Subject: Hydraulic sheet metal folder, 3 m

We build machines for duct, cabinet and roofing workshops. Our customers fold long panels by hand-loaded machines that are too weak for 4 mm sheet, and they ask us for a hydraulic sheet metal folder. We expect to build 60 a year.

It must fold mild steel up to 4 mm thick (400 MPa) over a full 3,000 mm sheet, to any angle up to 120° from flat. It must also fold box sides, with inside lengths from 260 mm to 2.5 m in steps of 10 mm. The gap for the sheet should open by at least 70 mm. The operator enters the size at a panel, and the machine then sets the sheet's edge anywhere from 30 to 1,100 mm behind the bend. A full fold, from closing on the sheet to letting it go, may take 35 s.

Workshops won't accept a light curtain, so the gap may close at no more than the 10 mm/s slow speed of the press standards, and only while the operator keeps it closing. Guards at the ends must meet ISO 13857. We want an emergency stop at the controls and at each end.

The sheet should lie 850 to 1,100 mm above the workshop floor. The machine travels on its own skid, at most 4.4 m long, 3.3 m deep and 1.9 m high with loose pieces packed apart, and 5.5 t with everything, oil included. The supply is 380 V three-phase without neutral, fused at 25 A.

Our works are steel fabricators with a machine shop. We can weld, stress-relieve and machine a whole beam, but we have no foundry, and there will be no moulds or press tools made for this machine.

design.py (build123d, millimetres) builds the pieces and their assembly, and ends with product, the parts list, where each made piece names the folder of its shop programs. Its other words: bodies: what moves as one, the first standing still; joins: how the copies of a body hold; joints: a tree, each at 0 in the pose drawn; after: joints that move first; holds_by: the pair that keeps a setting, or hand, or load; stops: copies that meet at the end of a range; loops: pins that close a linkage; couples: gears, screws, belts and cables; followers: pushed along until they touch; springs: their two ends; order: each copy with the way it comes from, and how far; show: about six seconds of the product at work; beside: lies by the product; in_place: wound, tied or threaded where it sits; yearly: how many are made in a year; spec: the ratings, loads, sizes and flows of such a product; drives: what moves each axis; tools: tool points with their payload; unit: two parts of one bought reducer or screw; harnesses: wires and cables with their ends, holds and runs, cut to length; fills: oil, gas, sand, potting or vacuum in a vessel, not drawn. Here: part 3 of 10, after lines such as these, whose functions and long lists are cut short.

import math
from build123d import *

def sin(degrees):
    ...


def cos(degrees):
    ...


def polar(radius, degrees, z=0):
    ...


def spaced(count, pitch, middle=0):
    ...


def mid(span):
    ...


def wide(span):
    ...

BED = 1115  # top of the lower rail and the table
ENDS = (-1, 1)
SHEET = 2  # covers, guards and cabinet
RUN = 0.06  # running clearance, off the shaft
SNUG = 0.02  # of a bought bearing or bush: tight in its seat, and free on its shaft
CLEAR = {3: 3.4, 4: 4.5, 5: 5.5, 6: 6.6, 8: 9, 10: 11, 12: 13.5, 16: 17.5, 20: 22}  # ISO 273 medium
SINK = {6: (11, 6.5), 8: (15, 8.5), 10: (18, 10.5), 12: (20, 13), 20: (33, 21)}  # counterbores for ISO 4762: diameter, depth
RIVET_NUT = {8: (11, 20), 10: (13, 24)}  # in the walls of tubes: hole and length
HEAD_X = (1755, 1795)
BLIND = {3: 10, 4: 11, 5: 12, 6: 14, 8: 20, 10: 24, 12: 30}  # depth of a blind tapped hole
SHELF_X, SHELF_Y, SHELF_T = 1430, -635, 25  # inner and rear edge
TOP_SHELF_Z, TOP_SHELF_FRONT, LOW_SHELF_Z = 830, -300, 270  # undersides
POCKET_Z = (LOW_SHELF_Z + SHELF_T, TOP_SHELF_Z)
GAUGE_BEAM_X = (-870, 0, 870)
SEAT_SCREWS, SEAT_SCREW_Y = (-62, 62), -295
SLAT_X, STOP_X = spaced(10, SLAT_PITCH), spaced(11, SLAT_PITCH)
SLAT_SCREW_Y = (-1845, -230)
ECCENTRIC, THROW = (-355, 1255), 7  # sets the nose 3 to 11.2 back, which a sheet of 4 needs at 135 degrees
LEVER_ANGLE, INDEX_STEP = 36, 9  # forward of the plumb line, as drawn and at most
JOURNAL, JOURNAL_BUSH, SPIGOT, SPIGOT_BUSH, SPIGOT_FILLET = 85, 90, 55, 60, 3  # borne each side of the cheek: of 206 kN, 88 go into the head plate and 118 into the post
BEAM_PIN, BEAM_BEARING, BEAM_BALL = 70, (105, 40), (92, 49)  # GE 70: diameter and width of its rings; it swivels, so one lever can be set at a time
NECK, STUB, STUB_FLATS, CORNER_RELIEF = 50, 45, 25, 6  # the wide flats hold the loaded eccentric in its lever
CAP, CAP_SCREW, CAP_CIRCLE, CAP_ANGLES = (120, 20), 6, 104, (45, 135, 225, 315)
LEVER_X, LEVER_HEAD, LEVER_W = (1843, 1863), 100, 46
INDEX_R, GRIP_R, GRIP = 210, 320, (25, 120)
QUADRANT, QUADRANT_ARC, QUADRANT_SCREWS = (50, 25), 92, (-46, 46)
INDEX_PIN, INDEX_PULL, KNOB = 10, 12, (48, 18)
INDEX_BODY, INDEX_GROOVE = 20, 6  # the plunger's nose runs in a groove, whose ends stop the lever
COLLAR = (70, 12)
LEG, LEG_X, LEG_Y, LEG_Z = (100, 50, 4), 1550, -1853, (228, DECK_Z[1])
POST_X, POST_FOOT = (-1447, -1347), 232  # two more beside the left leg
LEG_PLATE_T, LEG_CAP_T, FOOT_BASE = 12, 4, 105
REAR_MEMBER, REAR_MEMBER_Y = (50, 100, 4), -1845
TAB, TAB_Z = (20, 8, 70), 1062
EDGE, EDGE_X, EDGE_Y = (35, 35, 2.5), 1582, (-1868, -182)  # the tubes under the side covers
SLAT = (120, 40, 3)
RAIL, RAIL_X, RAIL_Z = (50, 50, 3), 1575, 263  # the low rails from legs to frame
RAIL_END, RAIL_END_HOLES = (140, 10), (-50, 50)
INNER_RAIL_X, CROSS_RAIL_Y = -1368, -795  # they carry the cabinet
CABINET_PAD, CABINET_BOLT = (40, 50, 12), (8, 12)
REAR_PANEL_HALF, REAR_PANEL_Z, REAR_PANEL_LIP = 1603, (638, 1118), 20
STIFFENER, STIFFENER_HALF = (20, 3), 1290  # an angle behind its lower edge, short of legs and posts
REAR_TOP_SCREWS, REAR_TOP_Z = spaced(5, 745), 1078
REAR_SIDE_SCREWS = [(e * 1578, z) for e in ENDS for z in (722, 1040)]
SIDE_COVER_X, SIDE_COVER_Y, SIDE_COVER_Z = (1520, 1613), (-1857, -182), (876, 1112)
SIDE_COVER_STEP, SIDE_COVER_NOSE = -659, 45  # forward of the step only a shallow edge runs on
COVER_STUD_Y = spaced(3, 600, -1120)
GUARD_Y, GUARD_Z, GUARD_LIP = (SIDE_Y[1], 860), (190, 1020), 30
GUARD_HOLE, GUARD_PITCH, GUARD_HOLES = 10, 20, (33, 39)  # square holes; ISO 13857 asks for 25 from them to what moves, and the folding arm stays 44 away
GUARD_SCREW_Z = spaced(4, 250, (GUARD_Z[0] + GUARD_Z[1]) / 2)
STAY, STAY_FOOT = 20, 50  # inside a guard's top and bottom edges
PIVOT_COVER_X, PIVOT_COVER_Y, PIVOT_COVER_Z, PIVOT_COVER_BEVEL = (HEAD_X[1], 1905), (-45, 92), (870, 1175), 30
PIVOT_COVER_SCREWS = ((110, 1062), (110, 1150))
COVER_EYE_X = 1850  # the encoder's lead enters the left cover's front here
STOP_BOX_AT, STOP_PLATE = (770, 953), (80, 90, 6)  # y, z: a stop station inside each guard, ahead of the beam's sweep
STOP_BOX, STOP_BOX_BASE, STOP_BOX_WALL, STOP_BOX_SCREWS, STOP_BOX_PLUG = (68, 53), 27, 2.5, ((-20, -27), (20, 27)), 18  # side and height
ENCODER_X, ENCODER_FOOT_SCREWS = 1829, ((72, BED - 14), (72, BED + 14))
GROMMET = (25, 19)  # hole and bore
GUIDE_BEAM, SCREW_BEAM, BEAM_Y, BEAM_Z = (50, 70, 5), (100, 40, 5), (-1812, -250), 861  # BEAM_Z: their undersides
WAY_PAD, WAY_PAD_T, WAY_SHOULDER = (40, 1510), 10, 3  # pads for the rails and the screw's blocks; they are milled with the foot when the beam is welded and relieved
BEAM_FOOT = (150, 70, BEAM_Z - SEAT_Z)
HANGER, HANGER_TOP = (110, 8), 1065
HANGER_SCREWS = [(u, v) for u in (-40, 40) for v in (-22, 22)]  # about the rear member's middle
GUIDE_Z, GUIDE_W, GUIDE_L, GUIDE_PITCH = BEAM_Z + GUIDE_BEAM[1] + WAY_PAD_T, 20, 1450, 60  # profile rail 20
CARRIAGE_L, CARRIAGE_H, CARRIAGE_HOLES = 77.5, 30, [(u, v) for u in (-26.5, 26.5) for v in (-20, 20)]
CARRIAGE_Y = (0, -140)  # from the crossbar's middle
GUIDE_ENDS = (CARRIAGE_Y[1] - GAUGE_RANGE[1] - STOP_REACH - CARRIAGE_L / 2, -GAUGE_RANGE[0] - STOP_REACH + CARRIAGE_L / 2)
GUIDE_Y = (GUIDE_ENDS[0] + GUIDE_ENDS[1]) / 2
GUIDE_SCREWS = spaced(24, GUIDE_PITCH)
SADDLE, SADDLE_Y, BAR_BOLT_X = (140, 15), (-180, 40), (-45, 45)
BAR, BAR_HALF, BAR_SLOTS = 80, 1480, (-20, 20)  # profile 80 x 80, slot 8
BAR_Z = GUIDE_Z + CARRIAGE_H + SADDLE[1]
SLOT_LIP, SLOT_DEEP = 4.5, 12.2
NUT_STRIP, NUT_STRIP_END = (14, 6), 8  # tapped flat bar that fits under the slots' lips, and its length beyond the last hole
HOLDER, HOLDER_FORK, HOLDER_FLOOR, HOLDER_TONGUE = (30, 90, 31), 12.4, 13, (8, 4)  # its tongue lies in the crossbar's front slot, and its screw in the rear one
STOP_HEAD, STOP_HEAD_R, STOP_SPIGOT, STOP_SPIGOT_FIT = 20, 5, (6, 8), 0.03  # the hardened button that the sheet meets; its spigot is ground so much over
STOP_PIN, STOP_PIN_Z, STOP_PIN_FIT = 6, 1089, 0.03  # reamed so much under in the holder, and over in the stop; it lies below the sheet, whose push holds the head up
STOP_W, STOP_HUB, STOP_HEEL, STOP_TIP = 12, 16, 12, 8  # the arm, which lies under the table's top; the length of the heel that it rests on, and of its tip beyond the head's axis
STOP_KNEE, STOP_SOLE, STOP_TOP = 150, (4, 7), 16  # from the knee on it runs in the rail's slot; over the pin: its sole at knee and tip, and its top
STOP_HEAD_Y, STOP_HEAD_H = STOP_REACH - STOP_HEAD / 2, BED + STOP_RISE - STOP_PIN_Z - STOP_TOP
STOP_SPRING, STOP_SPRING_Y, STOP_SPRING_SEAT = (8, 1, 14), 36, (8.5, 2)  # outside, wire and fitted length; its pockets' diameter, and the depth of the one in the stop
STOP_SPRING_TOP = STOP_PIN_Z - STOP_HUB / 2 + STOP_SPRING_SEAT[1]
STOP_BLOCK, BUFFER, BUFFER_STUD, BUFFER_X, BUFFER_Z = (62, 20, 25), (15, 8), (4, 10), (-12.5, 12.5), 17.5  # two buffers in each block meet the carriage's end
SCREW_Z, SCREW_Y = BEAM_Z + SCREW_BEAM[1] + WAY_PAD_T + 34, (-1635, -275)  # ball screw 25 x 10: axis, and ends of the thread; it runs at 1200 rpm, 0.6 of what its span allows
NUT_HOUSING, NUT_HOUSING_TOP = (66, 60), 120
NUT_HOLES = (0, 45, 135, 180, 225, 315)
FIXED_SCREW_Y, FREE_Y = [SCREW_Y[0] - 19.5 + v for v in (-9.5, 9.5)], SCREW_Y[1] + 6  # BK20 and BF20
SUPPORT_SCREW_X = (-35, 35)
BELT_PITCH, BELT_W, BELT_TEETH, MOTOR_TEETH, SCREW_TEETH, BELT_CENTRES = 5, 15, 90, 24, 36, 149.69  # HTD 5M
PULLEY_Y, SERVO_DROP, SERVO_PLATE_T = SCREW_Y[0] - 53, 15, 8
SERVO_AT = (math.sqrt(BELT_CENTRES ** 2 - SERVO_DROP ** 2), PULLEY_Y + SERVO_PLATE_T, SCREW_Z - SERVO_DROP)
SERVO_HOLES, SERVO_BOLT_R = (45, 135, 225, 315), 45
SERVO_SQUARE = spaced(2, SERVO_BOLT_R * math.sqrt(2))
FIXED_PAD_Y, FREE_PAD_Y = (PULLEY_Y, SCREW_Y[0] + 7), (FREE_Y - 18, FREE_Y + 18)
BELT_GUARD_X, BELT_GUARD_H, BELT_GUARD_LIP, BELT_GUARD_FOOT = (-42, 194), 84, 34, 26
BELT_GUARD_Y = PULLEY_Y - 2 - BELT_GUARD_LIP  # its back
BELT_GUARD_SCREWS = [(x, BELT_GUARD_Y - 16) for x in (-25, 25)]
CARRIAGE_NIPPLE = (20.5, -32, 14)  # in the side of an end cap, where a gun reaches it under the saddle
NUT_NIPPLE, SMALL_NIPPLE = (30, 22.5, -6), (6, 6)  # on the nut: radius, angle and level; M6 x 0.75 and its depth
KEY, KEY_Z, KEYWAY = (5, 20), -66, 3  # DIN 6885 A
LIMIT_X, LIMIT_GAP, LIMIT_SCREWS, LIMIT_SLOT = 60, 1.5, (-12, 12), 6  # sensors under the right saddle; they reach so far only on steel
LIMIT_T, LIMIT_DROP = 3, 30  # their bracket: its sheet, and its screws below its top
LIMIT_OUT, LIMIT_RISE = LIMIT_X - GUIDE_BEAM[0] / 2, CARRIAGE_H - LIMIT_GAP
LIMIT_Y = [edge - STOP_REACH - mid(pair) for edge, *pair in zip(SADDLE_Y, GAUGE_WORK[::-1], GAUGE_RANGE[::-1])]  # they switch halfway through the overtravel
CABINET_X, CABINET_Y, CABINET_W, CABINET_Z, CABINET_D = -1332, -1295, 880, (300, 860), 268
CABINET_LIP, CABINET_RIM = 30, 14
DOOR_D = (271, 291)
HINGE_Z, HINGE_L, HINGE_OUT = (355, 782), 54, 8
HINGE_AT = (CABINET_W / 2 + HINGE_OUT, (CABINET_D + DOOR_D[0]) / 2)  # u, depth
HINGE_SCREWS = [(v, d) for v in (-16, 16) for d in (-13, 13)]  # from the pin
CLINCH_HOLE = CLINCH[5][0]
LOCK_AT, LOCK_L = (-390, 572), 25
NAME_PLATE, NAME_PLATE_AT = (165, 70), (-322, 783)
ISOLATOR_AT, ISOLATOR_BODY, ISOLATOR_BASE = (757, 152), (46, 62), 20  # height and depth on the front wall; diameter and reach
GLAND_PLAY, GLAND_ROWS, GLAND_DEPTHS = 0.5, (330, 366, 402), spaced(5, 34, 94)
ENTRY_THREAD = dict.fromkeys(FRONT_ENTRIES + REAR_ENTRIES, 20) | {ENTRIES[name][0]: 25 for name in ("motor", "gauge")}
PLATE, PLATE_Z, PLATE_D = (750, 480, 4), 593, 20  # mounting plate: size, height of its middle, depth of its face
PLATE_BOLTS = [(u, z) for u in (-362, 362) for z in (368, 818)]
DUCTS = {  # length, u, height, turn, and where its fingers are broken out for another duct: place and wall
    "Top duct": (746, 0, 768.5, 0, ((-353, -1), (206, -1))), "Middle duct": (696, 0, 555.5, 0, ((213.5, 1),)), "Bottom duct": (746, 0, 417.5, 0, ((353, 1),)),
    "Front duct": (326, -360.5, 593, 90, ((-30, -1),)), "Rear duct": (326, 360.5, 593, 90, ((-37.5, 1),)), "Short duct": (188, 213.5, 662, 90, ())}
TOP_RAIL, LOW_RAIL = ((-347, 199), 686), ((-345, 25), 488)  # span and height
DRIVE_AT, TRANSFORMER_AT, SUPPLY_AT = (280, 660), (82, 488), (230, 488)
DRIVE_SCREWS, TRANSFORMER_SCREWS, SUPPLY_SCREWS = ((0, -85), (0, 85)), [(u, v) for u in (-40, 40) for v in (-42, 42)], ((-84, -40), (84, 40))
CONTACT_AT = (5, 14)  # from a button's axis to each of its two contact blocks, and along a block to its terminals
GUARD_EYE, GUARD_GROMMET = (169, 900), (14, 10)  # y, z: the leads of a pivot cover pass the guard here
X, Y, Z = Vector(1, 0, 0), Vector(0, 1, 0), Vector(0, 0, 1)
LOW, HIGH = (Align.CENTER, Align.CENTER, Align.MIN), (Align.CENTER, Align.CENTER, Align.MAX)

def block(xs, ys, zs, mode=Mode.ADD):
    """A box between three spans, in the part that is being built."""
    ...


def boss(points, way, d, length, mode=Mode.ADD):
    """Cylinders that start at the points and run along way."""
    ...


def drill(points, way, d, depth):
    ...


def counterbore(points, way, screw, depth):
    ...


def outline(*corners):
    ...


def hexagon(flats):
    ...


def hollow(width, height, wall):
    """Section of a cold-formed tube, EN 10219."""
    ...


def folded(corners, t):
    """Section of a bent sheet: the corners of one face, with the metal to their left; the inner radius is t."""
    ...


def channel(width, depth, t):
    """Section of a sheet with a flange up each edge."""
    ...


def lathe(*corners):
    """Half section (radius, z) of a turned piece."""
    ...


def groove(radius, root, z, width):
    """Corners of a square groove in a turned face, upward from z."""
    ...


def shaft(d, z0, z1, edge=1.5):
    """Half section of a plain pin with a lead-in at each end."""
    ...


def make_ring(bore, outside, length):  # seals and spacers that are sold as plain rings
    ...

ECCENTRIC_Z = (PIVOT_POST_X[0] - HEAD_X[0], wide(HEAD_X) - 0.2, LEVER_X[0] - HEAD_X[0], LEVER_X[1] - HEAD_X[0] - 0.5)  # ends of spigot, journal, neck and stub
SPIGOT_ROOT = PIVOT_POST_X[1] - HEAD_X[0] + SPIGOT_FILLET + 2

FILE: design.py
def make_eccentric():  # z = 0 on the head plate's inner face
    tip, collar, shoulder, end = ECCENTRIC_Z
    spigot, journal, neck, stub = (SPIGOT - RUN) / 2, (JOURNAL - RUN) / 2, NECK / 2, (STUB - RUN) / 2
    with BuildPart() as body:
        with BuildSketch(Plane.XZ):
            Polygon((0, tip), (spigot - 1, tip), (spigot, tip + 2), (spigot, SPIGOT_ROOT), (journal - 0.3, SPIGOT_ROOT), (journal - 0.3, 0), (journal, 2), (journal, collar),
                    (neck, collar), (neck, shoulder), (stub, shoulder), (stub, end - 1), (stub - 1, end), (0, end), align=None)
            fillet(vertices().sort_by_distance((spigot, SPIGOT_ROOT))[0], SPIGOT_FILLET)
        revolve(axis=Axis.Z)
        with BuildSketch():  # the beam's pin is turned off centre
            Circle(JOURNAL)
            with Locations((THROW, 0)):
                Circle((BEAM_PIN - SNUG) / 2, mode=Mode.SUBTRACT)
        extrude(amount=tip, mode=Mode.SUBTRACT)
        for e in ENDS:
            block((-STUB, STUB), (e * (STUB_FLATS - RUN) / 2, e * STUB), (shoulder, end), Mode.SUBTRACT)
        drill([(0, 0, end)], -Z, 12, BLIND[12])
    return body.part


def make_eccentric_cap():
    with BuildPart() as cap:
        Cylinder(CAP[0] / 2, CAP[1], align=LOW)
        chamfer(cap.edges().sort_by(Axis.Z)[-1], 1)
        Hole(NECK / 2 + 0.25)
        counterbore([polar(CAP_CIRCLE / 2, a, CAP[1]) for a in CAP_ANGLES], -Z, CAP_SCREW, CAP[1])
    return cap.part


STUB_CORNERS = [(u * math.sqrt(STUB ** 2 - STUB_FLATS ** 2) / 2, v * STUB_FLATS / 2) for u in ENDS for v in ENDS]


def make_lever():
    with BuildPart() as lever:
        with BuildSketch():
            Circle(LEVER_HEAD / 2)
            with Locations((GRIP_R / 2, 0)):
                SlotCenterToCenter(GRIP_R, LEVER_W)
            fillet(vertices().filter_by_position(Axis.X, 1, LEVER_HEAD / 2 - 1), 60)
        extrude(amount=wide(LEVER_X))
        with BuildSketch():
            Circle(STUB / 2)
            Rectangle(STUB, STUB_FLATS, mode=Mode.INTERSECT)
        extrude(amount=wide(LEVER_X), mode=Mode.SUBTRACT)
        drill(STUB_CORNERS, Z, CORNER_RELIEF, wide(LEVER_X))
        drill([(INDEX_R, 0, 0)], Z, INDEX_BODY, wide(LEVER_X))
        drill([(GRIP_R, 0, 0)], Z, 12, wide(LEVER_X))
    return lever.part


def make_collar():
    with BuildPart() as collar:
        Cylinder(COLLAR[0] / 2, COLLAR[1], align=LOW)
        chamfer(collar.edges().sort_by(Axis.Z)[-1], 1)
        Hole(CLEAR[12] / 2)
    return collar.part


GRIP_THREAD = (2 - wide(LEVER_X), -3)


def make_grip():  # M12, with a relief under its shoulder
    tip, relief = GRIP_THREAD
    with BuildPart() as grip:
        revolve(lathe((0, tip), (4.7, tip), (6, tip + 1.3), *groove(6, 4.7, relief, -relief)[:3], (GRIP[0] / 2, 0), (GRIP[0] / 2, GRIP[1]), (0, GRIP[1])), Axis.Z)
        fillet(grip.edges().sort_by(Axis.Z)[-1], 3)
    return grip.part


def make_quadrant():
    with BuildPart() as quadrant:
        with BuildSketch():
            SlotArc(CenterArc((0, 0), INDEX_R, -QUADRANT_ARC / 2, QUADRANT_ARC, mode=Mode.PRIVATE), QUADRANT[0])
        extrude(amount=QUADRANT[1])
        with BuildSketch(Plane.XY.offset(QUADRANT[1])):
            SlotArc(CenterArc((0, 0), INDEX_R, -LEVER_ANGLE, 2 * LEVER_ANGLE, mode=Mode.PRIVATE), INDEX_BODY + 0.2)
        extrude(amount=-INDEX_GROOVE, mode=Mode.SUBTRACT)
        drill([polar(INDEX_R, a) for a in range(-LEVER_ANGLE, LEVER_ANGLE + 1, INDEX_STEP)], Z, INDEX_PIN + 0.2, QUADRANT[1])
        counterbore([polar(INDEX_R, a, QUADRANT[1]) for a in QUADRANT_SCREWS], -Z, 10, QUADRANT[1])
    return quadrant.part


INDEX_REACH = LEVER_X[1] - HEAD_X[1] - QUADRANT[1] + INDEX_GROOVE - 2


def make_plunger_body():  # z = 0 on the lever's outer face
    with BuildPart() as body:
        Cylinder(INDEX_BODY / 2, INDEX_REACH, align=HIGH)
        extrude(hexagon(22), 10)
        Cylinder(9, 30, align=LOW)
        Hole(INDEX_PIN / 2 + 0.05)
    return body.part


def make_plunger_pin():
    with BuildPart() as pin:
        with Locations((0, 0, 30)):
            Cylinder(KNOB[0] / 2, KNOB[1], align=LOW)
        fillet(pin.edges().filter_by(GeomType.CIRCLE), 3)
        revolve(shaft(INDEX_PIN, -INDEX_REACH - INDEX_PULL, 35, 1), Axis.Z)
    return pin.part


# ---- Table
def make_right_leg():  # z from the floor
    with BuildPart() as tube:
        extrude(Plane.XY.offset(LEG_Z[0]) * hollow(*LEG), wide(LEG_Z))
        drill([(x - LEG_X, -LEG[1] / 2, z) for x, z in REAR_SIDE_SCREWS if x > 0], Y, RIVET_NUT[8][0], 2 * LEG[2])
    return tube.part


def make_left_leg():
    with BuildPart() as tube:
        add(mirror(make_right_leg(), Plane.YZ, mode=Mode.PRIVATE))
    return tube.part


def make_post():
    with BuildPart() as tube:
        extrude(hollow(*LEG), LEG_Z[1] - REAR_MEMBER[1] - POST_FOOT)
    return tube.part


def make_leg_plate():
    with BuildPart() as plate:
        with BuildSketch():
            RectangleRounded(*LEG[:2], 2 * LEG[2])
            Circle(8, mode=Mode.SUBTRACT)  # M16
        extrude(amount=LEG_PLATE_T)
    return plate.part


def make_leg_cap():  # let into the leg's top
    with BuildPart() as cap:
        with BuildSketch():
            RectangleRounded(LEG[0] - 2 * LEG[2], LEG[1] - 2 * LEG[2], LEG[2] + 1)
        extrude(amount=-LEG_CAP_T)
    return cap.part


def make_levelling_foot():
    with BuildPart() as foot:
        revolve(lathe((0, 0), (FOOT_BASE / 2, 0), (FOOT_BASE / 2, 9), (FOOT_BASE / 2 - 6, 13), (24, 15), (17, 24), (8, 24), (8, 120), (0, 120)), Axis.Z)
        extrude(Plane.XY.offset(24) * hexagon(22), 10)
        drill([(e * 38, 0, 0) for e in ENDS], Z, 10, 20)
    return foot.part


def make_rear_member():
    with BuildPart() as tube:
        extrude(Plane.YZ * hollow(*REAR_MEMBER), LEG_X - LEG[0] / 2, both=True)
        drill([(x, 0, REAR_MEMBER[1] / 2) for x in SLAT_X], -Z, RIVET_NUT[8][0], 2 * REAR_MEMBER[2])
        drill([(x + u, REAR_MEMBER[0] / 2, v) for x in GAUGE_BEAM_X for u, v in HANGER_SCREWS], -Y, RIVET_NUT[8][0], 2 * REAR_MEMBER[2])
    return tube.part


def make_panel_tab():
    with BuildPart() as tab:
        Box(*TAB)
        drill([(0, -TAB[1] / 2, REAR_TOP_Z - TAB_Z)], Y, 8, TAB[1])
    return tab.part


def sunk_screw_holes(ys, section):
    """A screw bears on the tube's floor, and goes in through its top."""
    drill([(0, y, -section[1] / 2) for y in ys], Z, CLEAR[8], 2 * section[2])
    drill([(0, y, section[1] / 2) for y in ys], -Z, SINK[8][0], 2 * section[2])


def make_edge_tube():
    with BuildPart() as tube:
        extrude(Plane.XZ * hollow(*EDGE), wide(EDGE_Y) / 2, both=True)
        sunk_screw_holes([SLAT_SCREW_Y[1] - mid(EDGE_Y)], EDGE)
        drill([(0, y - mid(EDGE_Y), -EDGE[1] / 2) for y in COVER_STUD_Y], Z, 7, EDGE[1])
        drill([(0, y - mid(EDGE_Y), -EDGE[1] / 2) for y in COVER_STUD_Y], Z, 18, 2 * EDGE[2])  # for a socket
    return tube.part


def make_slat():
    with BuildPart() as tube:
        extrude(Plane.XZ * hollow(*SLAT), wide(EDGE_Y) / 2, both=True)
        sunk_screw_holes([y - mid(EDGE_Y) for y in SLAT_SCREW_Y], SLAT)
    return tube.part


def rail_tube(length):
    with BuildPart() as tube:
        extrude(hollow(*RAIL), length)
    return tube.part


def make_low_rail():
    return rail_tube(SHELF_Y - RAIL_END[1] - LEG_Y - LEG[1] / 2)


def make_inner_rail():
    return rail_tube(CROSS_RAIL_Y + RAIL[0] / 2 - LEG_Y - LEG[1] / 2)


def make_cross_rail():
    return rail_tube(INNER_RAIL_X + RAIL_X - RAIL[0])


def make_rail_end():  # y = 0 on the rail's axis
    with BuildPart() as plate:
        block((-RAIL_END[0] / 2, RAIL_END[0] / 2), (-RAIL[1] / 2 - 4, POCKET_Z[0] - RAIL_Z), (0, RAIL_END[1]))
        drill([(u, LOW_SHELF_Z + SHELF_T / 2 - RAIL_Z, 0) for u in RAIL_END_HOLES], Z, CLEAR[10], RAIL_END[1])
    return plate.part


def make_cabinet_pad():
    with BuildPart() as pad:
        Box(*CABINET_PAD, align=LOW)
        Hole(4)
    return pad.part


# ---- Covers and guards
def tray(width, height, lip, t=SHEET):
    """A sheet on z = 0 with its four edges bent up, added to the part that is being built."""
    extrude(Plane.XZ * channel(width, lip, t), height / 2 - 2 * t, both=True)
    extrude(Plane.YZ * channel(height, lip, t), width / 2 - 2 * t, both=True)


def make_rear_panel():  # z = 0 is its outer face
    with BuildPart() as panel:
        extrude(Plane.XZ * channel(2 * REAR_PANEL_HALF, REAR_PANEL_LIP, SHEET), wide(REAR_PANEL_Z) / 2, both=True)
        drill([(x, mid(REAR_PANEL_Z) - z, 0) for x, z in REAR_SCREWS], Z, CLEAR[8], SHEET)
    return panel.part


def make_stiffener():  # its heel lies along x
    leg, wall = STIFFENER
    with BuildPart() as angle:
        extrude(Plane.YZ * outline((0, 0), (leg, 0), (leg, wall), (wall, wall), (wall, leg), (0, leg)), STIFFENER_HALF, both=True)
    return angle.part


REAR_SCREWS = [(x, REAR_TOP_Z) for x in REAR_TOP_SCREWS] + REAR_SIDE_SCREWS


def make_right_side_cover():  # x and z from its outer top edge
    inner, depth = SIDE_COVER_X[0] - SIDE_COVER_X[1], wide(SIDE_COVER_Z)
    with BuildPart() as cover:
        extrude(Plane.XZ.offset(-mid(SIDE_COVER_Y)) * folded([(-12, -depth), (0, -depth), (0, 0), (inner, 0)], SHEET), wide(SIDE_COVER_Y) / 2, both=True)
        block((inner, 1), (SIDE_COVER_STEP, 0), (-depth, -SIDE_COVER_NOSE), Mode.SUBTRACT)
        drill([(EDGE_X - SIDE_COVER_X[1], y, 0) for y in COVER_STUD_Y], -Z, 6, SHEET)
    return cover.part


def make_left_side_cover():
    with BuildPart() as cover:
        add(mirror(make_right_side_cover(), Plane.YZ, mode=Mode.PRIVATE))
    return cover.part


def make_guard(perforated=True):  # x runs forward, z inward from the outer face
    width, height = wide(GUARD_Y), wide(GUARD_Z)
    with BuildPart() as guard:
        tray(width, height, GUARD_LIP)
        drill([(-width / 2, z - mid(GUARD_Z), GUARD_LIP / 2) for z in GUARD_SCREW_Z], X, CLEAR[8], SHEET)
        drill([(GUARD_EYE[0] - mid(GUARD_Y), e * (GUARD_EYE[1] - mid(GUARD_Z)), 0) for e in ENDS], Z, GUARD_GROMMET[0], SHEET)  # either way up
        if perforated:
            with GridLocations(GUARD_PITCH, GUARD_PITCH, *GUARD_HOLES):
                Box(GUARD_HOLE, GUARD_HOLE, 3 * SHEET, mode=Mode.SUBTRACT)
    return guard.part

def make_guard_stay():  # takes a push on the guard to its end screw; x runs forward
    length = wide(GUARD_Y) - 4 * SHEET
    with BuildPart() as stay:
        with BuildSketch():
            Polygon((0, 0), (length, 0), (length, STAY), (STAY, STAY), (STAY, STAY_FOOT), (0, STAY_FOOT), align=None)
            fillet(vertices().sort_by_distance((STAY, STAY))[0], 8)
        extrude(amount=STAY / 2, both=True)
        drill([(0, GUARD_SCREW_Z[0] - GUARD_Z[0] - SHEET, 0)], X, CLEAR[8], STAY)
    return stay.part


def make_pivot_cover():  # x from the frame's face; the band is welded to both cheeks
    reach, bevel, (low, top) = wide(PIVOT_COVER_X), PIVOT_COVER_BEVEL, PIVOT_COVER_Z
    band = [(0, low), (reach, low), (reach, top - bevel), (reach - bevel, top), (0, top)]
    with BuildPart() as cover:
        extrude(Plane.XZ * folded(band, SHEET), wide(PIVOT_COVER_Y) / 2 - SHEET, both=True)
    return cover.part


def pivot_cover_outline():
    reach, bevel, (low, top) = wide(PIVOT_COVER_X), PIVOT_COVER_BEVEL, PIVOT_COVER_Z
    with BuildSketch() as shape:
        Polygon((0, low), (reach, low), (reach, top - bevel), (reach - bevel, top), (0, top), align=None)
        fillet(vertices().filter_by_position(Axis.X, 1, reach + 1), 2 * SHEET)
    return shape.sketch


def make_pivot_cover_back():
    with BuildPart() as cheek:
        extrude(pivot_cover_outline(), SHEET / 2, both=True)
    return cheek.part


def make_right_pivot_cover_front():  # with the flange that holds the cover
    with BuildPart() as cheek:
        extrude(Plane.XZ * pivot_cover_outline(), SHEET)
        block((0, 2 * SHEET), (-SHEET, 0), PIVOT_COVER_Z, Mode.SUBTRACT)
        extrude(Plane.XY.offset(mid(PIVOT_COVER_Z)) * folded([(0, 32), (0, -SHEET), (20, -SHEET)], SHEET), wide(PIVOT_COVER_Z) / 2, both=True)
        drill([(0, y - PIVOT_COVER_Y[1], z) for y, z in PIVOT_COVER_SCREWS], X, CLEAR[6], SHEET)
    return cheek.part


def make_left_pivot_cover_front():
    with BuildPart() as cheek:
        add(mirror(make_right_pivot_cover_front(), Plane.YZ, mode=Mode.PRIVATE))
        drill([(PIVOT_COVER_X[0] - COVER_EYE_X, 0, GUARD_EYE[1])], -Y, GROMMET[0], SHEET)
    return cheek.part


def make_encoder_bracket():  # z outward from the frame's face, x toward its foot
    top = ENCODER_X - HEAD_X[1]
    with BuildPart() as bracket:
        extrude(Plane.XZ * folded([(-22, top - SHEET), (54, top - SHEET), (54, 0), (84, 0)], SHEET), 23, both=True)
        drill([(0, 0, top)], -Z, 20.1, SHEET)
        drill([polar(15, a, top) for a in ENCODER_SCREWS], -Z, CLEAR[3], SHEET)
        drill([(y, z - BED, 0) for y, z in ENCODER_FOOT_SCREWS], Z, CLEAR[6], SHEET)
    return bracket.part


ENCODER_SCREWS = (90, 210, 330)
COUPLING_SCREWS = ((5, 4), (3, 18.5))  # the radius of the shaft under each, and its place


def make_encoder_housing():  # 38 mm; pilot 20, three M3 on 30
    with BuildPart() as housing:
        Cylinder(19, 34, align=HIGH)
        fillet(housing.edges().sort_by(Axis.Z)[0], 2)
        Cylinder(10, 5, align=LOW)
        boss([(0, 16, -20)], Y, 12, 17)  # M12 plug
        drill([polar(15, a) for a in ENCODER_SCREWS], -Z, 3, 5)
        drill([(0, 0, 5)], -Z, 6.2, 29)
    return housing.part


def make_encoder_shaft():
    with BuildPart() as spindle:
        revolve(shaft(6, -23.5, 15, 0.5), Axis.Z)
    return spindle.part


def make_encoder_coupling():
    with BuildPart() as coupling:
        revolve(lathe((5, 0), (10, 0), (10, 8), (8, 8), (8, 14), (10, 14), (10, 22), (3, 22), (3, 12), (5, 12)), Axis.Z)
        drill([(0, 0, z) for r, z in COUPLING_SCREWS], X, 3, 10)
    return coupling.part


def make_grommet(size=GROMMET):  # z = 0 is the sheet's outer face
    hole, bore = size[0] / 2, size[1] / 2
    with BuildPart() as grommet:
        revolve(lathe((bore, 2), (hole + 2, 2), (hole + 3, 0), (hole, 0), (hole, -SHEET), (hole + 1.2, -SHEET), (hole - 0.5, -SHEET - 2), (bore, -SHEET - 2)), Axis.Z)
    return grommet.part


def make_button_body():  # 22 mm barrel; z = 0 is the panel's face
    with BuildPart() as body:
        Cylinder(14.75, 11, align=LOW)
        fillet(body.edges().group_by(Axis.Z)[-1], 1.2)
        Cylinder(11, 13, align=HIGH)
        drill([(0, 0, 11)], -Z, 18.3, 6)
    return body.part


def make_mushroom():
    with BuildPart() as head:
        with Locations((0, 0, 20)):
            Cylinder(20, 19, align=LOW)
        fillet(head.edges().group_by(Axis.Z)[-1], 9)
        boss([(0, 0, 10)], Z, 18, 12)
    return head.part


def make_stop_plate():  # under a guard's top stay; x is upright, z = 0 is its face
    width, height, t = STOP_PLATE
    with BuildPart() as plate:
        Box(height, width, t, align=HIGH)
        drill([(u, v, 0) for u, v in STOP_BOX_SCREWS], -Z, 4, t)
    return plate.part


def stop_box_outline(inset=0):
    with BuildSketch() as shape:
        RectangleRounded(STOP_BOX[0] - 2 * inset, STOP_BOX[0] - 2 * inset, 5 - inset / 2)
    return shape.sketch


def make_stop_station_base():  # z = 0 is its back; its plug M12 points along +y
    entry = (0, STOP_BOX[0] / 2, STOP_BOX_BASE / 2)
    with BuildPart() as base:
        extrude(stop_box_outline(), STOP_BOX_BASE)
        extrude(Plane.XY.offset(STOP_BOX_WALL) * stop_box_outline(STOP_BOX_WALL), STOP_BOX_BASE, mode=Mode.SUBTRACT)
        extrude(Plane(entry, X, Y) * hexagon(24), 5)
        boss([entry], Y, 12, STOP_BOX_PLUG)
        drill([(u, v, 0) for u, v in STOP_BOX_SCREWS], Z, CLEAR[4], STOP_BOX_WALL)
    return base.part


def make_stop_station_lid():  # z = 0 is its face; with the button's collar
    side, depth = STOP_BOX[0], STOP_BOX[1] - STOP_BOX_BASE
    with BuildPart() as lid:
        extrude(stop_box_outline(), -depth)
        fillet(lid.edges().group_by(Axis.Z)[-1], 2)
        extrude(Plane.XY.offset(-STOP_BOX_WALL) * stop_box_outline(STOP_BOX_WALL), -depth, mode=Mode.SUBTRACT)
        with GridLocations(side - 13, side - 13, 2, 2):
            Cylinder(3, 3, mode=Mode.SUBTRACT)  # its own sunk screws
        add(make_button_body())
    return lid.part


def make_push_cap():
    with BuildPart() as cap:
        boss([(0, 0, 8)], Z, 18, 5)
        fillet(cap.edges().group_by(Axis.Z)[-1], 1)
    return cap.part


def make_button_contacts():  # with the fixing ring
    with BuildPart() as contacts:
        boss([(0, 0, -SHEET)], -Z, 29, 12)
        block((-15, 15), (-15, 15), (-19, -13))
        for e in ENDS:
            block((e * 0.2, e * 10), (-19, 19), (-47, -19))
        drill([(0, 0, -SHEET)], -Z, 22, 11.5)
        drill([(u * CONTACT_AT[0], v * CONTACT_AT[1], -47) for u in ENDS for v in ENDS], Z, 6.5, 3)
    return contacts.part


# ---- Back gauge
def make_guide_beam():
    with BuildPart() as tube:
        extrude(Plane.XZ.offset(-mid(BEAM_Y)) * hollow(*GUIDE_BEAM), wide(BEAM_Y) / 2, both=True)
        drill(LIMIT_HOLES, X, 5, 2 * GUIDE_BEAM[2])
    return tube.part


def make_guide_pad():  # z = 0 is the rail's seat; the rail is pushed against the shoulder
    half, length = WAY_PAD[0] / 2, WAY_PAD[1]
    with BuildPart() as pad:
        block((-half, half), (-length / 2, length / 2), (-WAY_PAD_T, 0))
        block((-half, -GUIDE_W / 2), (-GUIDE_L / 2, GUIDE_L / 2), (0, WAY_SHOULDER))
        drill([(0, y, 0) for y in GUIDE_SCREWS], -Z, 5, WAY_PAD_T)
        drill([(0, y - GUIDE_Y, 0) for y in BLOCK_Y], -Z, 8, WAY_PAD_T)
    return pad.part


BLOCK_Y = [y + e * (BUFFER[1] + STOP_BLOCK[1] / 2) for y, e in zip(GUIDE_ENDS, ENDS)]
LIMIT_HOLES = [(-GUIDE_BEAM[0] / 2, y + v, GUIDE_BEAM[1] / 2 + WAY_PAD_T - LIMIT_DROP) for y in LIMIT_Y for v in LIMIT_SCREWS]


def make_screw_beam():
    with BuildPart() as tube:
        extrude(Plane.XZ.offset(-mid(BEAM_Y)) * hollow(*SCREW_BEAM), wide(BEAM_Y) / 2, both=True)
        drill([(x, y, SCREW_BEAM[1] / 2) for x in SUPPORT_SCREW_X for y in (*FIXED_SCREW_Y, FREE_Y)], -Z, CLEAR[10], 2 * SCREW_BEAM[2])  # for tap and screw, under the pads
        drill([(x, y, SCREW_BEAM[1] / 2) for x, y in BELT_GUARD_SCREWS], -Z, 5, 2 * SCREW_BEAM[2])
    return tube.part


def support_pad(span, rows):
    """z = 0 is the bearing block's seat."""
    with BuildPart() as pad:
        block((-SCREW_BEAM[0] / 2, SCREW_BEAM[0] / 2), span, (-WAY_PAD_T, 0))
        drill([(x, y, 0) for x in SUPPORT_SCREW_X for y in rows], -Z, 8, WAY_PAD_T)
    return pad.part


def make_fixed_pad():
    return support_pad(FIXED_PAD_Y, FIXED_SCREW_Y)


def make_free_pad():
    return support_pad(FREE_PAD_Y, [FREE_Y])


def make_beam_foot():
    with BuildPart() as foot:
        Box(*BEAM_FOOT, align=LOW)
        drill([(u, 0, 0) for u in SEAT_SCREWS], Z, CLEAR[10], BEAM_FOOT[2])
    return foot.part


def make_hanger():  # y from the rear member's middle
    middle = LEG_Z[1] - REAR_MEMBER[1] / 2
    with BuildPart() as plate:
        block((-HANGER[0] / 2, HANGER[0] / 2), (BEAM_Z - 6 - middle, HANGER_TOP - middle), (0, HANGER[1]))
        drill([(u, v, 0) for u, v in HANGER_SCREWS], Z, CLEAR[8], HANGER[1])
    return plate.part


def guide_section(play=0):
    w, n, h = GUIDE_W / 2 + play, 7.3 + play, 17.5
    half = [(w, -play), (w, 8), (n, 10), (n, 12), (w, 14), (w, h - 1 + play), (w - 1, h + play)]
    return Plane.XZ * outline(*half, *[(-x, z) for x, z in half[::-1]])


def make_guide():  # profile rail 20, M5 at 60
    with BuildPart() as rail:
        extrude(guide_section(), GUIDE_L / 2, both=True)
        drill([(0, y, 17.5) for y in GUIDE_SCREWS], -Z, 6, 17.5)
        drill([(0, y, 17.5) for y in GUIDE_SCREWS], -Z, 9.5, 8.5)
    return rail.part


def make_carriage():  # flanged, four M6 at 40 x 53
    with BuildPart() as carriage:
        block((-21, 21), (-25.25, 25.25), (4.6, CARRIAGE_H))
        block((-31.5, 31.5), (-25.25, 25.25), (CARRIAGE_H - 10, CARRIAGE_H))
        block((-20.5, 20.5), (-CARRIAGE_L / 2, CARRIAGE_L / 2), (4.6, CARRIAGE_H - 1.5))  # end caps with wipers
        extrude(guide_section(0.15), CARRIAGE_L, both=True, mode=Mode.SUBTRACT)
        drill([(u, v, CARRIAGE_H) for u, v in CARRIAGE_HOLES], -Z, 6, 10)
        drill([CARRIAGE_NIPPLE], -X, *SMALL_NIPPLE)
    return carriage.part


def make_stop_block():
    with BuildPart() as stop:
        Box(*STOP_BLOCK, align=LOW)
        counterbore([(0, 0, STOP_BLOCK[2])], -Z, 8, STOP_BLOCK[2])
        drill([(x, -STOP_BLOCK[1] / 2, BUFFER_Z) for x in BUFFER_X], Y, BUFFER_STUD[0], STOP_BLOCK[1])
    return stop.part


def make_buffer():
    with BuildPart() as buffer:
        Cylinder(BUFFER[0] / 2, BUFFER[1], align=LOW)
        Cylinder(BUFFER_STUD[0] / 2, BUFFER_STUD[1], align=HIGH)
    return buffer.part


def make_saddle():
    with BuildPart() as plate:
        block((-SADDLE[0] / 2, SADDLE[0] / 2), SADDLE_Y, (0, SADDLE[1]))
        counterbore([(u, y + v, SADDLE[1]) for y in CARRIAGE_Y for u, v in CARRIAGE_HOLES], -Z, 6, SADDLE[1])
        drill([(u, v, 0) for u in BAR_BOLT_X for v in BAR_SLOTS], Z, CLEAR[8], SADDLE[1])
    return plate.part


def make_crossbar():
    slot = outline((0, -4.1), (0, 4.1), (-SLOT_LIP, 4.1), (-SLOT_LIP, 10), (-8, 10), (-SLOT_DEEP, 5.5), (-SLOT_DEEP, -5.5), (-8, -10), (-SLOT_LIP, -10), (-SLOT_LIP, -4.1))
    with BuildPart() as bar:
        with BuildSketch(Plane.YZ):
            RectangleRounded(BAR, BAR, 4)
            with PolarLocations(BAR / 2, 4):
                with Locations(*[(0, v) for v in BAR_SLOTS]):
                    add(slot, mode=Mode.SUBTRACT)
            with GridLocations(wide(BAR_SLOTS), wide(BAR_SLOTS), 2, 2):
                Circle(3.4, mode=Mode.SUBTRACT)
            RectangleRounded(72, 14, 2, mode=Mode.SUBTRACT)
            RectangleRounded(14, 72, 2, mode=Mode.SUBTRACT)
            RectangleRounded(28, 28, 3, mode=Mode.SUBTRACT)
        extrude(amount=BAR_HALF, both=True)
    return bar.part


def nut_strip(holes, thread=8):
    """z = 0 is the face that bears."""
    with BuildPart() as bar:
        Box(holes[-1] - holes[0] + 2 * NUT_STRIP_END, *NUT_STRIP, align=HIGH)
        drill([(x, 0, 0) for x in holes], -Z, thread, NUT_STRIP[1])
    return bar.part


def make_saddle_strip():
    return nut_strip(BAR_BOLT_X)


def make_servo_strip():  # a nut for two screws, so that one key sets the belt
    return nut_strip(SERVO_SQUARE, 6)


def make_holder_strip():  # it keeps the stops at the pitch of the lower rail's slots
    return nut_strip(STOP_X)


HOLDER_PIN_Z, HOLDER_POCKET_Z = STOP_PIN_Z - BAR_Z - BAR, STOP_SPRING_TOP - STOP_SPRING[2] - BAR_Z - BAR


def make_stop_holder():
    (width, length, height), (tongue, depth), (rear, front) = HOLDER, HOLDER_TONGUE, BAR_SLOTS
    with BuildPart() as holder:
        Box(*HOLDER, align=LOW)
        with Locations((0, front)):
            Box(width, tongue, depth, align=HIGH)
        block((-HOLDER_FORK / 2, HOLDER_FORK / 2), (-length, length), (HOLDER_FLOOR, height), Mode.SUBTRACT)
        drill([(0, rear, 0)], Z, CLEAR[8], height)
        drill([(0, rear, HOLDER_FLOOR - SINK[8][1])], Z, SINK[8][0], height)
        drill([(0, STOP_SPRING_Y, HOLDER_POCKET_Z)], Z, STOP_SPRING_SEAT[0], HOLDER_FLOOR)
        drill([(-width / 2, 0, HOLDER_PIN_Z)], X, STOP_PIN - STOP_PIN_FIT, width)
    return holder.part


STOP_HEEL_Y, STOP_HEEL_Z = (-HOLDER[1] / 2, STOP_HEEL - HOLDER[1] / 2), (HOLDER_FLOOR - HOLDER_PIN_Z, -STOP_HUB / 2)


def make_gauge_stop():  # about its pin
    half, hub, tip = HOLDER[1] / 2, STOP_HUB / 2, STOP_HEAD_Y + STOP_TIP
    with BuildPart() as stop:
        with BuildSketch(Plane.YZ):
            Polygon((-half, -hub), (half, -hub), (STOP_KNEE, STOP_SOLE[0]), (tip, STOP_SOLE[1]), (tip, STOP_TOP), (STOP_KNEE, STOP_TOP), (half, hub), (-half, hub), align=None)
        extrude(amount=STOP_W / 2, both=True)
        block((-STOP_W / 2, STOP_W / 2), STOP_HEEL_Y, STOP_HEEL_Z)
        drill([(-STOP_W / 2, 0, 0)], X, STOP_PIN + STOP_PIN_FIT, STOP_W)
        drill([(0, STOP_SPRING_Y, -hub)], Z, *STOP_SPRING_SEAT)
        drill([(0, STOP_HEAD_Y, 0)], Z, STOP_SPIGOT[0], STOP_TOP)
    return stop.part


def make_stop_head():  # z = 0 on its arm
    r, spigot, length = STOP_HEAD / 2, (STOP_SPIGOT[0] + STOP_SPIGOT_FIT) / 2, STOP_SPIGOT[1]
    with BuildPart() as head:
        with BuildSketch(Plane.XZ):
            Polygon((0, -length), (spigot - 0.5, -length), (spigot, 1 - length), (spigot, 0), (r, 0), (r, STOP_HEAD_H), (0, STOP_HEAD_H), align=None)
            fillet(vertices().sort_by_distance((r, STOP_HEAD_H))[0], STOP_HEAD_R)
        revolve(axis=Axis.Z)
    return head.part


def make_stop_pin():  # ISO 8734
    with BuildPart() as pin:
        revolve(shaft(STOP_PIN, -HOLDER[0] / 2, HOLDER[0] / 2, 0.6), Axis.Z)
    return pin.part


def make_stop_spring():
    outside, wire, length = STOP_SPRING
    return make_ring(outside - 2 * wire, outside, length)


def make_ball_screw():  # z = 0 at the fixed end's shoulder; journals 20, drive end 17 with its key
    length = wide(SCREW_Y)
    with BuildPart() as screw:
        revolve(lathe((0, -78), (8.5, -78), (8.5, -53), (10, -53), (10, 0), (12.5, 0), (12.5, length), (10, length), (10, length + 12), (9.5, length + 12), (9.5, length + 13.3),
                      (10, length + 13.3), (10, length + 16), (0, length + 16)), Axis.Z)
        with BuildSketch(Plane((8.5, 0, KEY_Z), Z, X)):
            SlotOverall(KEY[1], KEY[0])
        extrude(amount=-KEYWAY, mode=Mode.SUBTRACT)
    return screw.part


def make_key():
    with BuildPart() as key:
        with BuildSketch():
            SlotOverall(KEY[1], KEY[0])
        extrude(amount=KEY[0])
        chamfer(key.faces().sort_by(Axis.Z)[0].edges() + key.faces().sort_by(Axis.Z)[-1].edges(), 0.3)
    return key.part


def make_ball_nut():  # body 40, six M6 on 51; z = 0 is the flange's seat
    with BuildPart() as nut:
        Cylinder(31, 12, align=HIGH)
        Box(62, 48, 12, align=HIGH, mode=Mode.INTERSECT)
        drill([polar(25.5, a) for a in NUT_HOLES], -Z, CLEAR[6], 12)
        seat, out = polar(*NUT_NIPPLE), Vector(polar(1, NUT_NIPPLE[1]))
        drill([seat], out, 9, 2)
        drill([seat], -out, *SMALL_NIPPLE)
        Cylinder(19.99, 73, align=LOW)
        Hole(12.7)
    return nut.part


def make_nut_housing():  # about the screw's axis, which runs along y
    (width, length), top = NUT_HOUSING, BAR_Z - SCREW_Z
    with BuildPart() as housing:
        block((-width / 2, width / 2), (-length / 2, length / 2), (-30, top))
        block((-NUT_HOUSING_TOP / 2, NUT_HOUSING_TOP / 2), (-length / 2, length / 2), (top - SADDLE[1], top))
        drill([(0, -length / 2, 0)], Y, 40, length)
        drill([(25.5 * cos(a), -length / 2, 25.5 * sin(a)) for a in NUT_HOLES], Y, 6, 16)
        drill([(u, v, top) for u in BAR_BOLT_X for v in BAR_SLOTS], -Z, CLEAR[8], SADDLE[1])
    return housing.part


def support_block(z0, z1, holes):
    """BK20 and BF20: 88 x 60, axis 34 high, holes 70 apart; +y is up."""
    block((-44, 44), (-34, 16), (z0, z1))
    block((-26, 26), (-34, 26), (z0, z1))
    drill([(x, -34, z) for x in SUPPORT_SCREW_X for z in holes], Y, CLEAR[8], 50)


def make_fixed_support():
    with BuildPart() as housing:
        support_block(-37, -2, (-29, -10))
        block((-25, 25), (-25, 25), (-45, -37))
        drill([(0, 0, 0)], -Z, 31.1, 50)
    return housing.part


def make_free_support():
    with BuildPart() as housing:
        support_block(-13, 13, (0,))
        Hole(21.03)
    return housing.part


CLIP_T, CLIP_LUG, CLIP_B, CLIP_HOLE, CLIP_WIDE, CLIP_GROOVE, CLIP_GAP = 1.2, 4, 2.6, 2, 4, 19, 3.6  # DIN 471 20 x 1.2


def make_circlip():
    inner, across = CLIP_GROOVE / 2, CLIP_GAP / 2 + CLIP_WIDE / 2
    with BuildPart() as ring:
        with BuildSketch() as flat:
            with Locations((0, 0.2 * CLIP_B)):
                Circle(inner + 0.8 * CLIP_B)  # off centre: the ring thins towards its lugs
            with Locations((-across, -0.6 * inner), (across, -0.6 * inner)):
                Rectangle(CLIP_WIDE, inner + CLIP_LUG, align=(Align.CENTER, Align.MAX))
            Circle(inner + CLIP_LUG, mode=Mode.INTERSECT)
            Circle(inner, mode=Mode.SUBTRACT)
            Rectangle(CLIP_GAP, inner + 2 * CLIP_LUG, align=(Align.CENTER, Align.MAX), mode=Mode.SUBTRACT)
            fillet(flat.vertices(), 0.15 * CLIP_B)
            down = math.sqrt((inner + CLIP_LUG - CLIP_HOLE) ** 2 - across ** 2)
            with Locations((-across, -down), (across, -down)):
                Circle(CLIP_HOLE / 2, mode=Mode.SUBTRACT)  # for the pliers
        extrude(amount=CLIP_T)
    return ring.part


def make_pulley(teeth, bore, key, hub):  # HTD 5M; the hub's end is z = 0, the keyway lies on +x
    r = teeth * BELT_PITCH / (2 * math.pi) - 0.57
    with BuildPart() as pulley:
        with BuildSketch(Plane.XY.offset(9.5)):
            Circle(r)
            with PolarLocations(r, teeth):
                SlotOverall(4.4, 3.3, mode=Mode.SUBTRACT)
        extrude(amount=17)
        boss([(0, 0, 8), (0, 0, 26.5)], Z, 2 * r + 6, 1.5)
        Cylinder(hub / 2, 8, align=LOW)
        Hole(bore / 2)
        block((0, bore / 2 + key / 2), (-key / 2, key / 2), (0, 28), Mode.SUBTRACT)
        drill([(0, 0, 4)], Y, 4, hub)
    return pulley.part


BELT_R = [n * BELT_PITCH / (2 * math.pi) for n in (MOTOR_TEETH, SCREW_TEETH)]
BELT_LEAN = math.asin((BELT_R[0] - BELT_R[1]) / BELT_CENTRES)
BELT_RUN = BELT_CENTRES * math.cos(BELT_LEAN)


def belt_point(s, h):
    """s along the belt, clockwise from the top of the motor's pulley, and h outside its pitch line."""
    (r1, r2), a = BELT_R, BELT_LEAN
    if s < BELT_RUN:
        return (r1 + h) * math.sin(a) + s * math.cos(a), (r1 + h) * math.cos(a) - s * math.sin(a)
    s -= BELT_RUN
    if s < r2 * (math.pi - 2 * a):
        t = math.pi / 2 - a - s / r2
        return BELT_CENTRES + (r2 + h) * math.cos(t), (r2 + h) * math.sin(t)
    s -= r2 * (math.pi - 2 * a)
    if s < BELT_RUN:
        return BELT_CENTRES + (r2 + h) * math.sin(a) - s * math.cos(a), -(r2 + h) * math.cos(a) - s * math.sin(a)
    t = a - math.pi / 2 - (s - BELT_RUN) / r1
    return (r1 + h) * math.cos(t), (r1 + h) * math.sin(t)


def make_belt():
    tooth = [(-1.6, -0.6), (-1.3, -1.6), (-0.6, -2.4), (0.6, -2.4), (1.3, -1.6), (1.6, -0.6)]
    with BuildPart() as belt:
        with BuildSketch():
            Circle(BELT_R[0] + 1.2)
            with Locations((BELT_CENTRES, 0)):
                Circle(BELT_R[1] + 1.2)
            make_hull()
            Polygon(*[belt_point((k + 0.5) * BELT_PITCH + u, h) for k in range(BELT_TEETH) for u, h in tooth][::-1], align=None, mode=Mode.SUBTRACT)
        extrude(amount=BELT_W / 2, both=True)
    return belt.part


def make_servo_housing():  # 80 flange, spigot 70, four M6 on 90
    with BuildPart() as housing:
        Box(80, 80, 89, align=HIGH)
        chamfer(housing.edges().filter_by(Axis.Z), 5)
        block((-38, 38), (-38, 38), (-112, -89))  # encoder
        drill([polar(SERVO_BOLT_R, a, -8) for a in SERVO_HOLES], -Z, 13, 105)
        drill([polar(SERVO_BOLT_R, a) for a in SERVO_HOLES], -Z, CLEAR[6], 8)
        Cylinder(35, 3, align=LOW)
        for z in (-55, -80):
            block((-12, 12), (40, 52), (z - 8, z + 8))  # plugs
        drill([(0, 0, 3)], -Z, 19.2, 93)
    return housing.part


def make_servo_shaft():
    with BuildPart() as spindle:
        revolve(shaft(19, -84, 35, 0.8), Axis.Z)
        block((0, 11.9), (-3, 3), (10, 31))
    return spindle.part


def make_servo_plate():  # about the servo's axis; the slots take up the belt
    with BuildPart() as plate:
        with BuildSketch():
            with Locations((SCREW_BEAM[0] / 2 - SERVO_AT[0], -8)):
                Rectangle(SERVO_AT[0] - SCREW_BEAM[0] / 2 + 50, 112, align=(Align.MIN, Align.CENTER))
            SlotCenterToCenter(4, 70.2, mode=Mode.SUBTRACT)
            with Locations(*[polar(SERVO_BOLT_R, a) for a in SERVO_HOLES]):
                SlotCenterToCenter(4, CLEAR[6], mode=Mode.SUBTRACT)
        extrude(amount=SERVO_PLATE_T)
    return plate.part


def make_belt_guard():  # z = 0 is its back's outer face; y runs down to its foot
    width, half = wide(BELT_GUARD_X), BELT_GUARD_H / 2
    with BuildPart() as guard:
        extrude(Plane.XZ * channel(width, BELT_GUARD_LIP, SHEET), half - 2 * SHEET, both=True)
        extrude(Plane.YZ * folded([(-half, BELT_GUARD_LIP), (-half, 0), (half - SHEET, 0), (half - SHEET, -BELT_GUARD_FOOT)], SHEET), width / 2 - 2 * SHEET, both=True)
        drill([(x - mid(BELT_GUARD_X), half, y - BELT_GUARD_Y) for x, y in BELT_GUARD_SCREWS], -Y, CLEAR[5], SHEET)
    return guard.part


def make_limit_bracket():  # x out from the face that carries it, z = 0 on top
    with BuildPart() as bracket:
        extrude(Plane.XZ * folded([(LIMIT_OUT + 13, 0), (0, 0), (0, -LIMIT_DROP - 10)], LIMIT_T), 22, both=True)
        drill([(LIMIT_OUT, 0, 0)], -Z, 12.2, LIMIT_T)
        with BuildSketch(Plane.YZ):
            with Locations(*[(v, -LIMIT_DROP) for v in LIMIT_SCREWS]):
                SlotCenterToCenter(LIMIT_SLOT, CLEAR[5])  # to set the switching point
        extrude(amount=LIMIT_T, mode=Mode.SUBTRACT)
    return bracket.part


def make_round_sensor():  # M12 x 1; z = 0 is its face
    with BuildPart() as sensor:
        revolve(lathe((0, 0), (6, 0), (6, -42), (5.3, -42), (5.3, -50), (6, -50), (6, -60), (0, -60)), Axis.Z)
    return sensor.part


def make_sensor_nut():
    with BuildPart() as nut:
        extrude(hexagon(17), 4)
        Hole(6)
    return nut.part


# ---- Cabinet; x is u, y the height, z the depth
def make_cabinet_shell():
    half, lip, rim = CABINET_W / 2, CABINET_W / 2 - CABINET_LIP, CABINET_D + CABINET_RIM
    with BuildPart() as shell:
        extrude(Plane.XZ.offset(-mid(CABINET_Z)) * folded([(-lip, rim), (-lip, CABINET_D), (-half, CABINET_D), (-half, 0), (half, 0), (half, CABINET_D), (lip, CABINET_D), (lip, rim)], SHEET),
                wide(CABINET_Z) / 2 - SHEET, both=True)
        for e in ENDS:  # the rims stop at the corners of the opening
            for z, way in zip(CABINET_Z, (1, -1)):
                block((e * (lip - SHEET), e * (lip + SHEET)), (z, z + way * (CABINET_LIP - SHEET)), (CABINET_D - SHEET, rim), Mode.SUBTRACT)
        for (e, z, d), thread in ENTRY_THREAD.items():
            drill([(e * half, z, d)], -e * X, thread + GLAND_PLAY, SHEET)
        drill([(-half, *ISOLATOR_AT)], X, 12, SHEET)
        drill([(-half, ISOLATOR_AT[0] + v, ISOLATOR_AT[1] + d) for v, d in ISOLATOR_SCREWS], X, CLEAR[4], SHEET)
        drill([(half, z + v, HINGE_AT[1] + d) for z in HINGE_Z for v, d in HINGE_SCREWS if d < 0], -X, CLINCH_HOLE, SHEET)
    return shell.part


ISOLATOR_SCREWS = [(u, v) for u in (-24, 24) for v in (-24, 24)]


def make_cabinet_roof():  # y = 0 is its outer face
    lip = CABINET_W / 2 - CABINET_LIP
    with BuildPart() as roof:
        extrude(Plane.YZ * folded([(CABINET_LIP, CABINET_D + CABINET_RIM), (CABINET_LIP, CABINET_D), (0, CABINET_D), (0, 0)], SHEET), lip - SHEET - 0.2, both=True)
        block((-CABINET_W / 2, CABINET_W / 2), (0, SHEET), (0, CABINET_D - 2 * SHEET))
        for e in ENDS:
            block((e * lip, e * CABINET_W / 2), (0, SHEET), (0, CABINET_D))
    return roof.part


def make_cabinet_floor():
    with BuildPart() as floor:
        add(make_cabinet_roof())
        drill([(CABINET_Y - y, 0, CABINET_X - x) for x, y in CABINET_BOLTS], Y, CLEAR[8], SHEET)
    return floor.part


def make_plate_boss():
    with BuildPart() as post:
        Cylinder(10, PLATE_D - SHEET - PLATE[2], align=LOW)
        Hole(4)
    return post.part


def duct_screws(length):
    return spaced(2 + length // 400, (length - 60) / (1 + length // 400))


def rail_screws(rail):
    return [(u, rail[1]) for u in spaced(3, wide(rail[0]) / 2 - 15, mid(rail[0]))]


DUCT_SCREWS = [(u + s * cos(turn), z + s * sin(turn)) for length, u, z, turn, windows in DUCTS.values() for s in duct_screws(length)]
RAIL_SCREWS = rail_screws(TOP_RAIL) + rail_screws(LOW_RAIL)
UNIT_SCREWS = [(at[0] + u, at[1] + v) for at, holes in ((DRIVE_AT, DRIVE_SCREWS), (TRANSFORMER_AT, TRANSFORMER_SCREWS), (SUPPLY_AT, SUPPLY_SCREWS)) for u, v in holes]


def make_mounting_plate():  # z = 0 is its face
    with BuildPart() as plate:
        with Locations((0, PLATE_Z)):
            Box(*PLATE, align=HIGH)
        drill([(u, z, 0) for u, z in PLATE_BOLTS], -Z, CLEAR[8], PLATE[2])
        drill([(u, z, 0) for u, z in DUCT_SCREWS + RAIL_SCREWS + UNIT_SCREWS], -Z, 4, PLATE[2])
    return plate.part


def make_door():  # z = 0 is its outer face, x runs toward the lock
    with BuildPart() as door:
        tray(CABINET_W, wide(CABINET_Z), wide(DOOR_D))
        with BuildSketch():
            with Locations((-LOCK_AT[0], LOCK_AT[1] - mid(CABINET_Z))):
                Circle(9.6)
                Rectangle(20, 16.2, mode=Mode.INTERSECT)
        extrude(amount=SHEET, mode=Mode.SUBTRACT)
        drill([(-CABINET_W / 2, z + v - mid(CABINET_Z), DOOR_D[1] - HINGE_AT[1] - d) for z in HINGE_Z for v, d in HINGE_SCREWS if d > 0], X, CLINCH_HOLE, SHEET)
    return door.part


def make_door_seal():  # squeezed on the rim
    with BuildPart() as seal:
        with BuildSketch():
            size = (CABINET_W - 2 * CABINET_LIP, wide(CABINET_Z) - 2 * CABINET_LIP)
            RectangleRounded(size[0] + 28, size[1] + 28, 22)
            RectangleRounded(size[0] - 12, size[1] - 12, 2, mode=Mode.SUBTRACT)
        extrude(amount=10)
    return seal.part


def make_name_plate():
    with BuildPart() as plate:
        Box(*NAME_PLATE, 1, align=LOW)
        fillet(plate.edges().filter_by(Axis.Z), 3)
    return plate.part


def hinge_leaf(way, knuckles):
    """Half a butt hinge about the y axis; it lies on x = -HINGE_OUT and reaches along z."""
    with BuildPart() as leaf:
        block((-HINGE_OUT, 4 - HINGE_OUT), (-HINGE_L / 2, HINGE_L / 2), (way * 7, way * 20))
        for span in knuckles:
            boss([(0, span[0], 0)], Y, 12, wide(span))
            block((-HINGE_OUT, -2), span, (way * 2, way * 8))
        drill([(-HINGE_OUT, v, d) for v, d in HINGE_SCREWS if d * way > 0], X, CLEAR[5], 4)
        if way < 0:
            boss([(0, -HINGE_L / 2, 0)], Y, 5, HINGE_L)
        else:
            drill([(0, -HINGE_L / 2, 0)], Y, 5.1, HINGE_L)
    return leaf.part


def make_fixed_leaf():
    return hinge_leaf(-1, ((-HINGE_L / 2, -10), (10, HINGE_L / 2)))


def make_door_leaf():
    return hinge_leaf(1, ((-9.9, 9.9),))
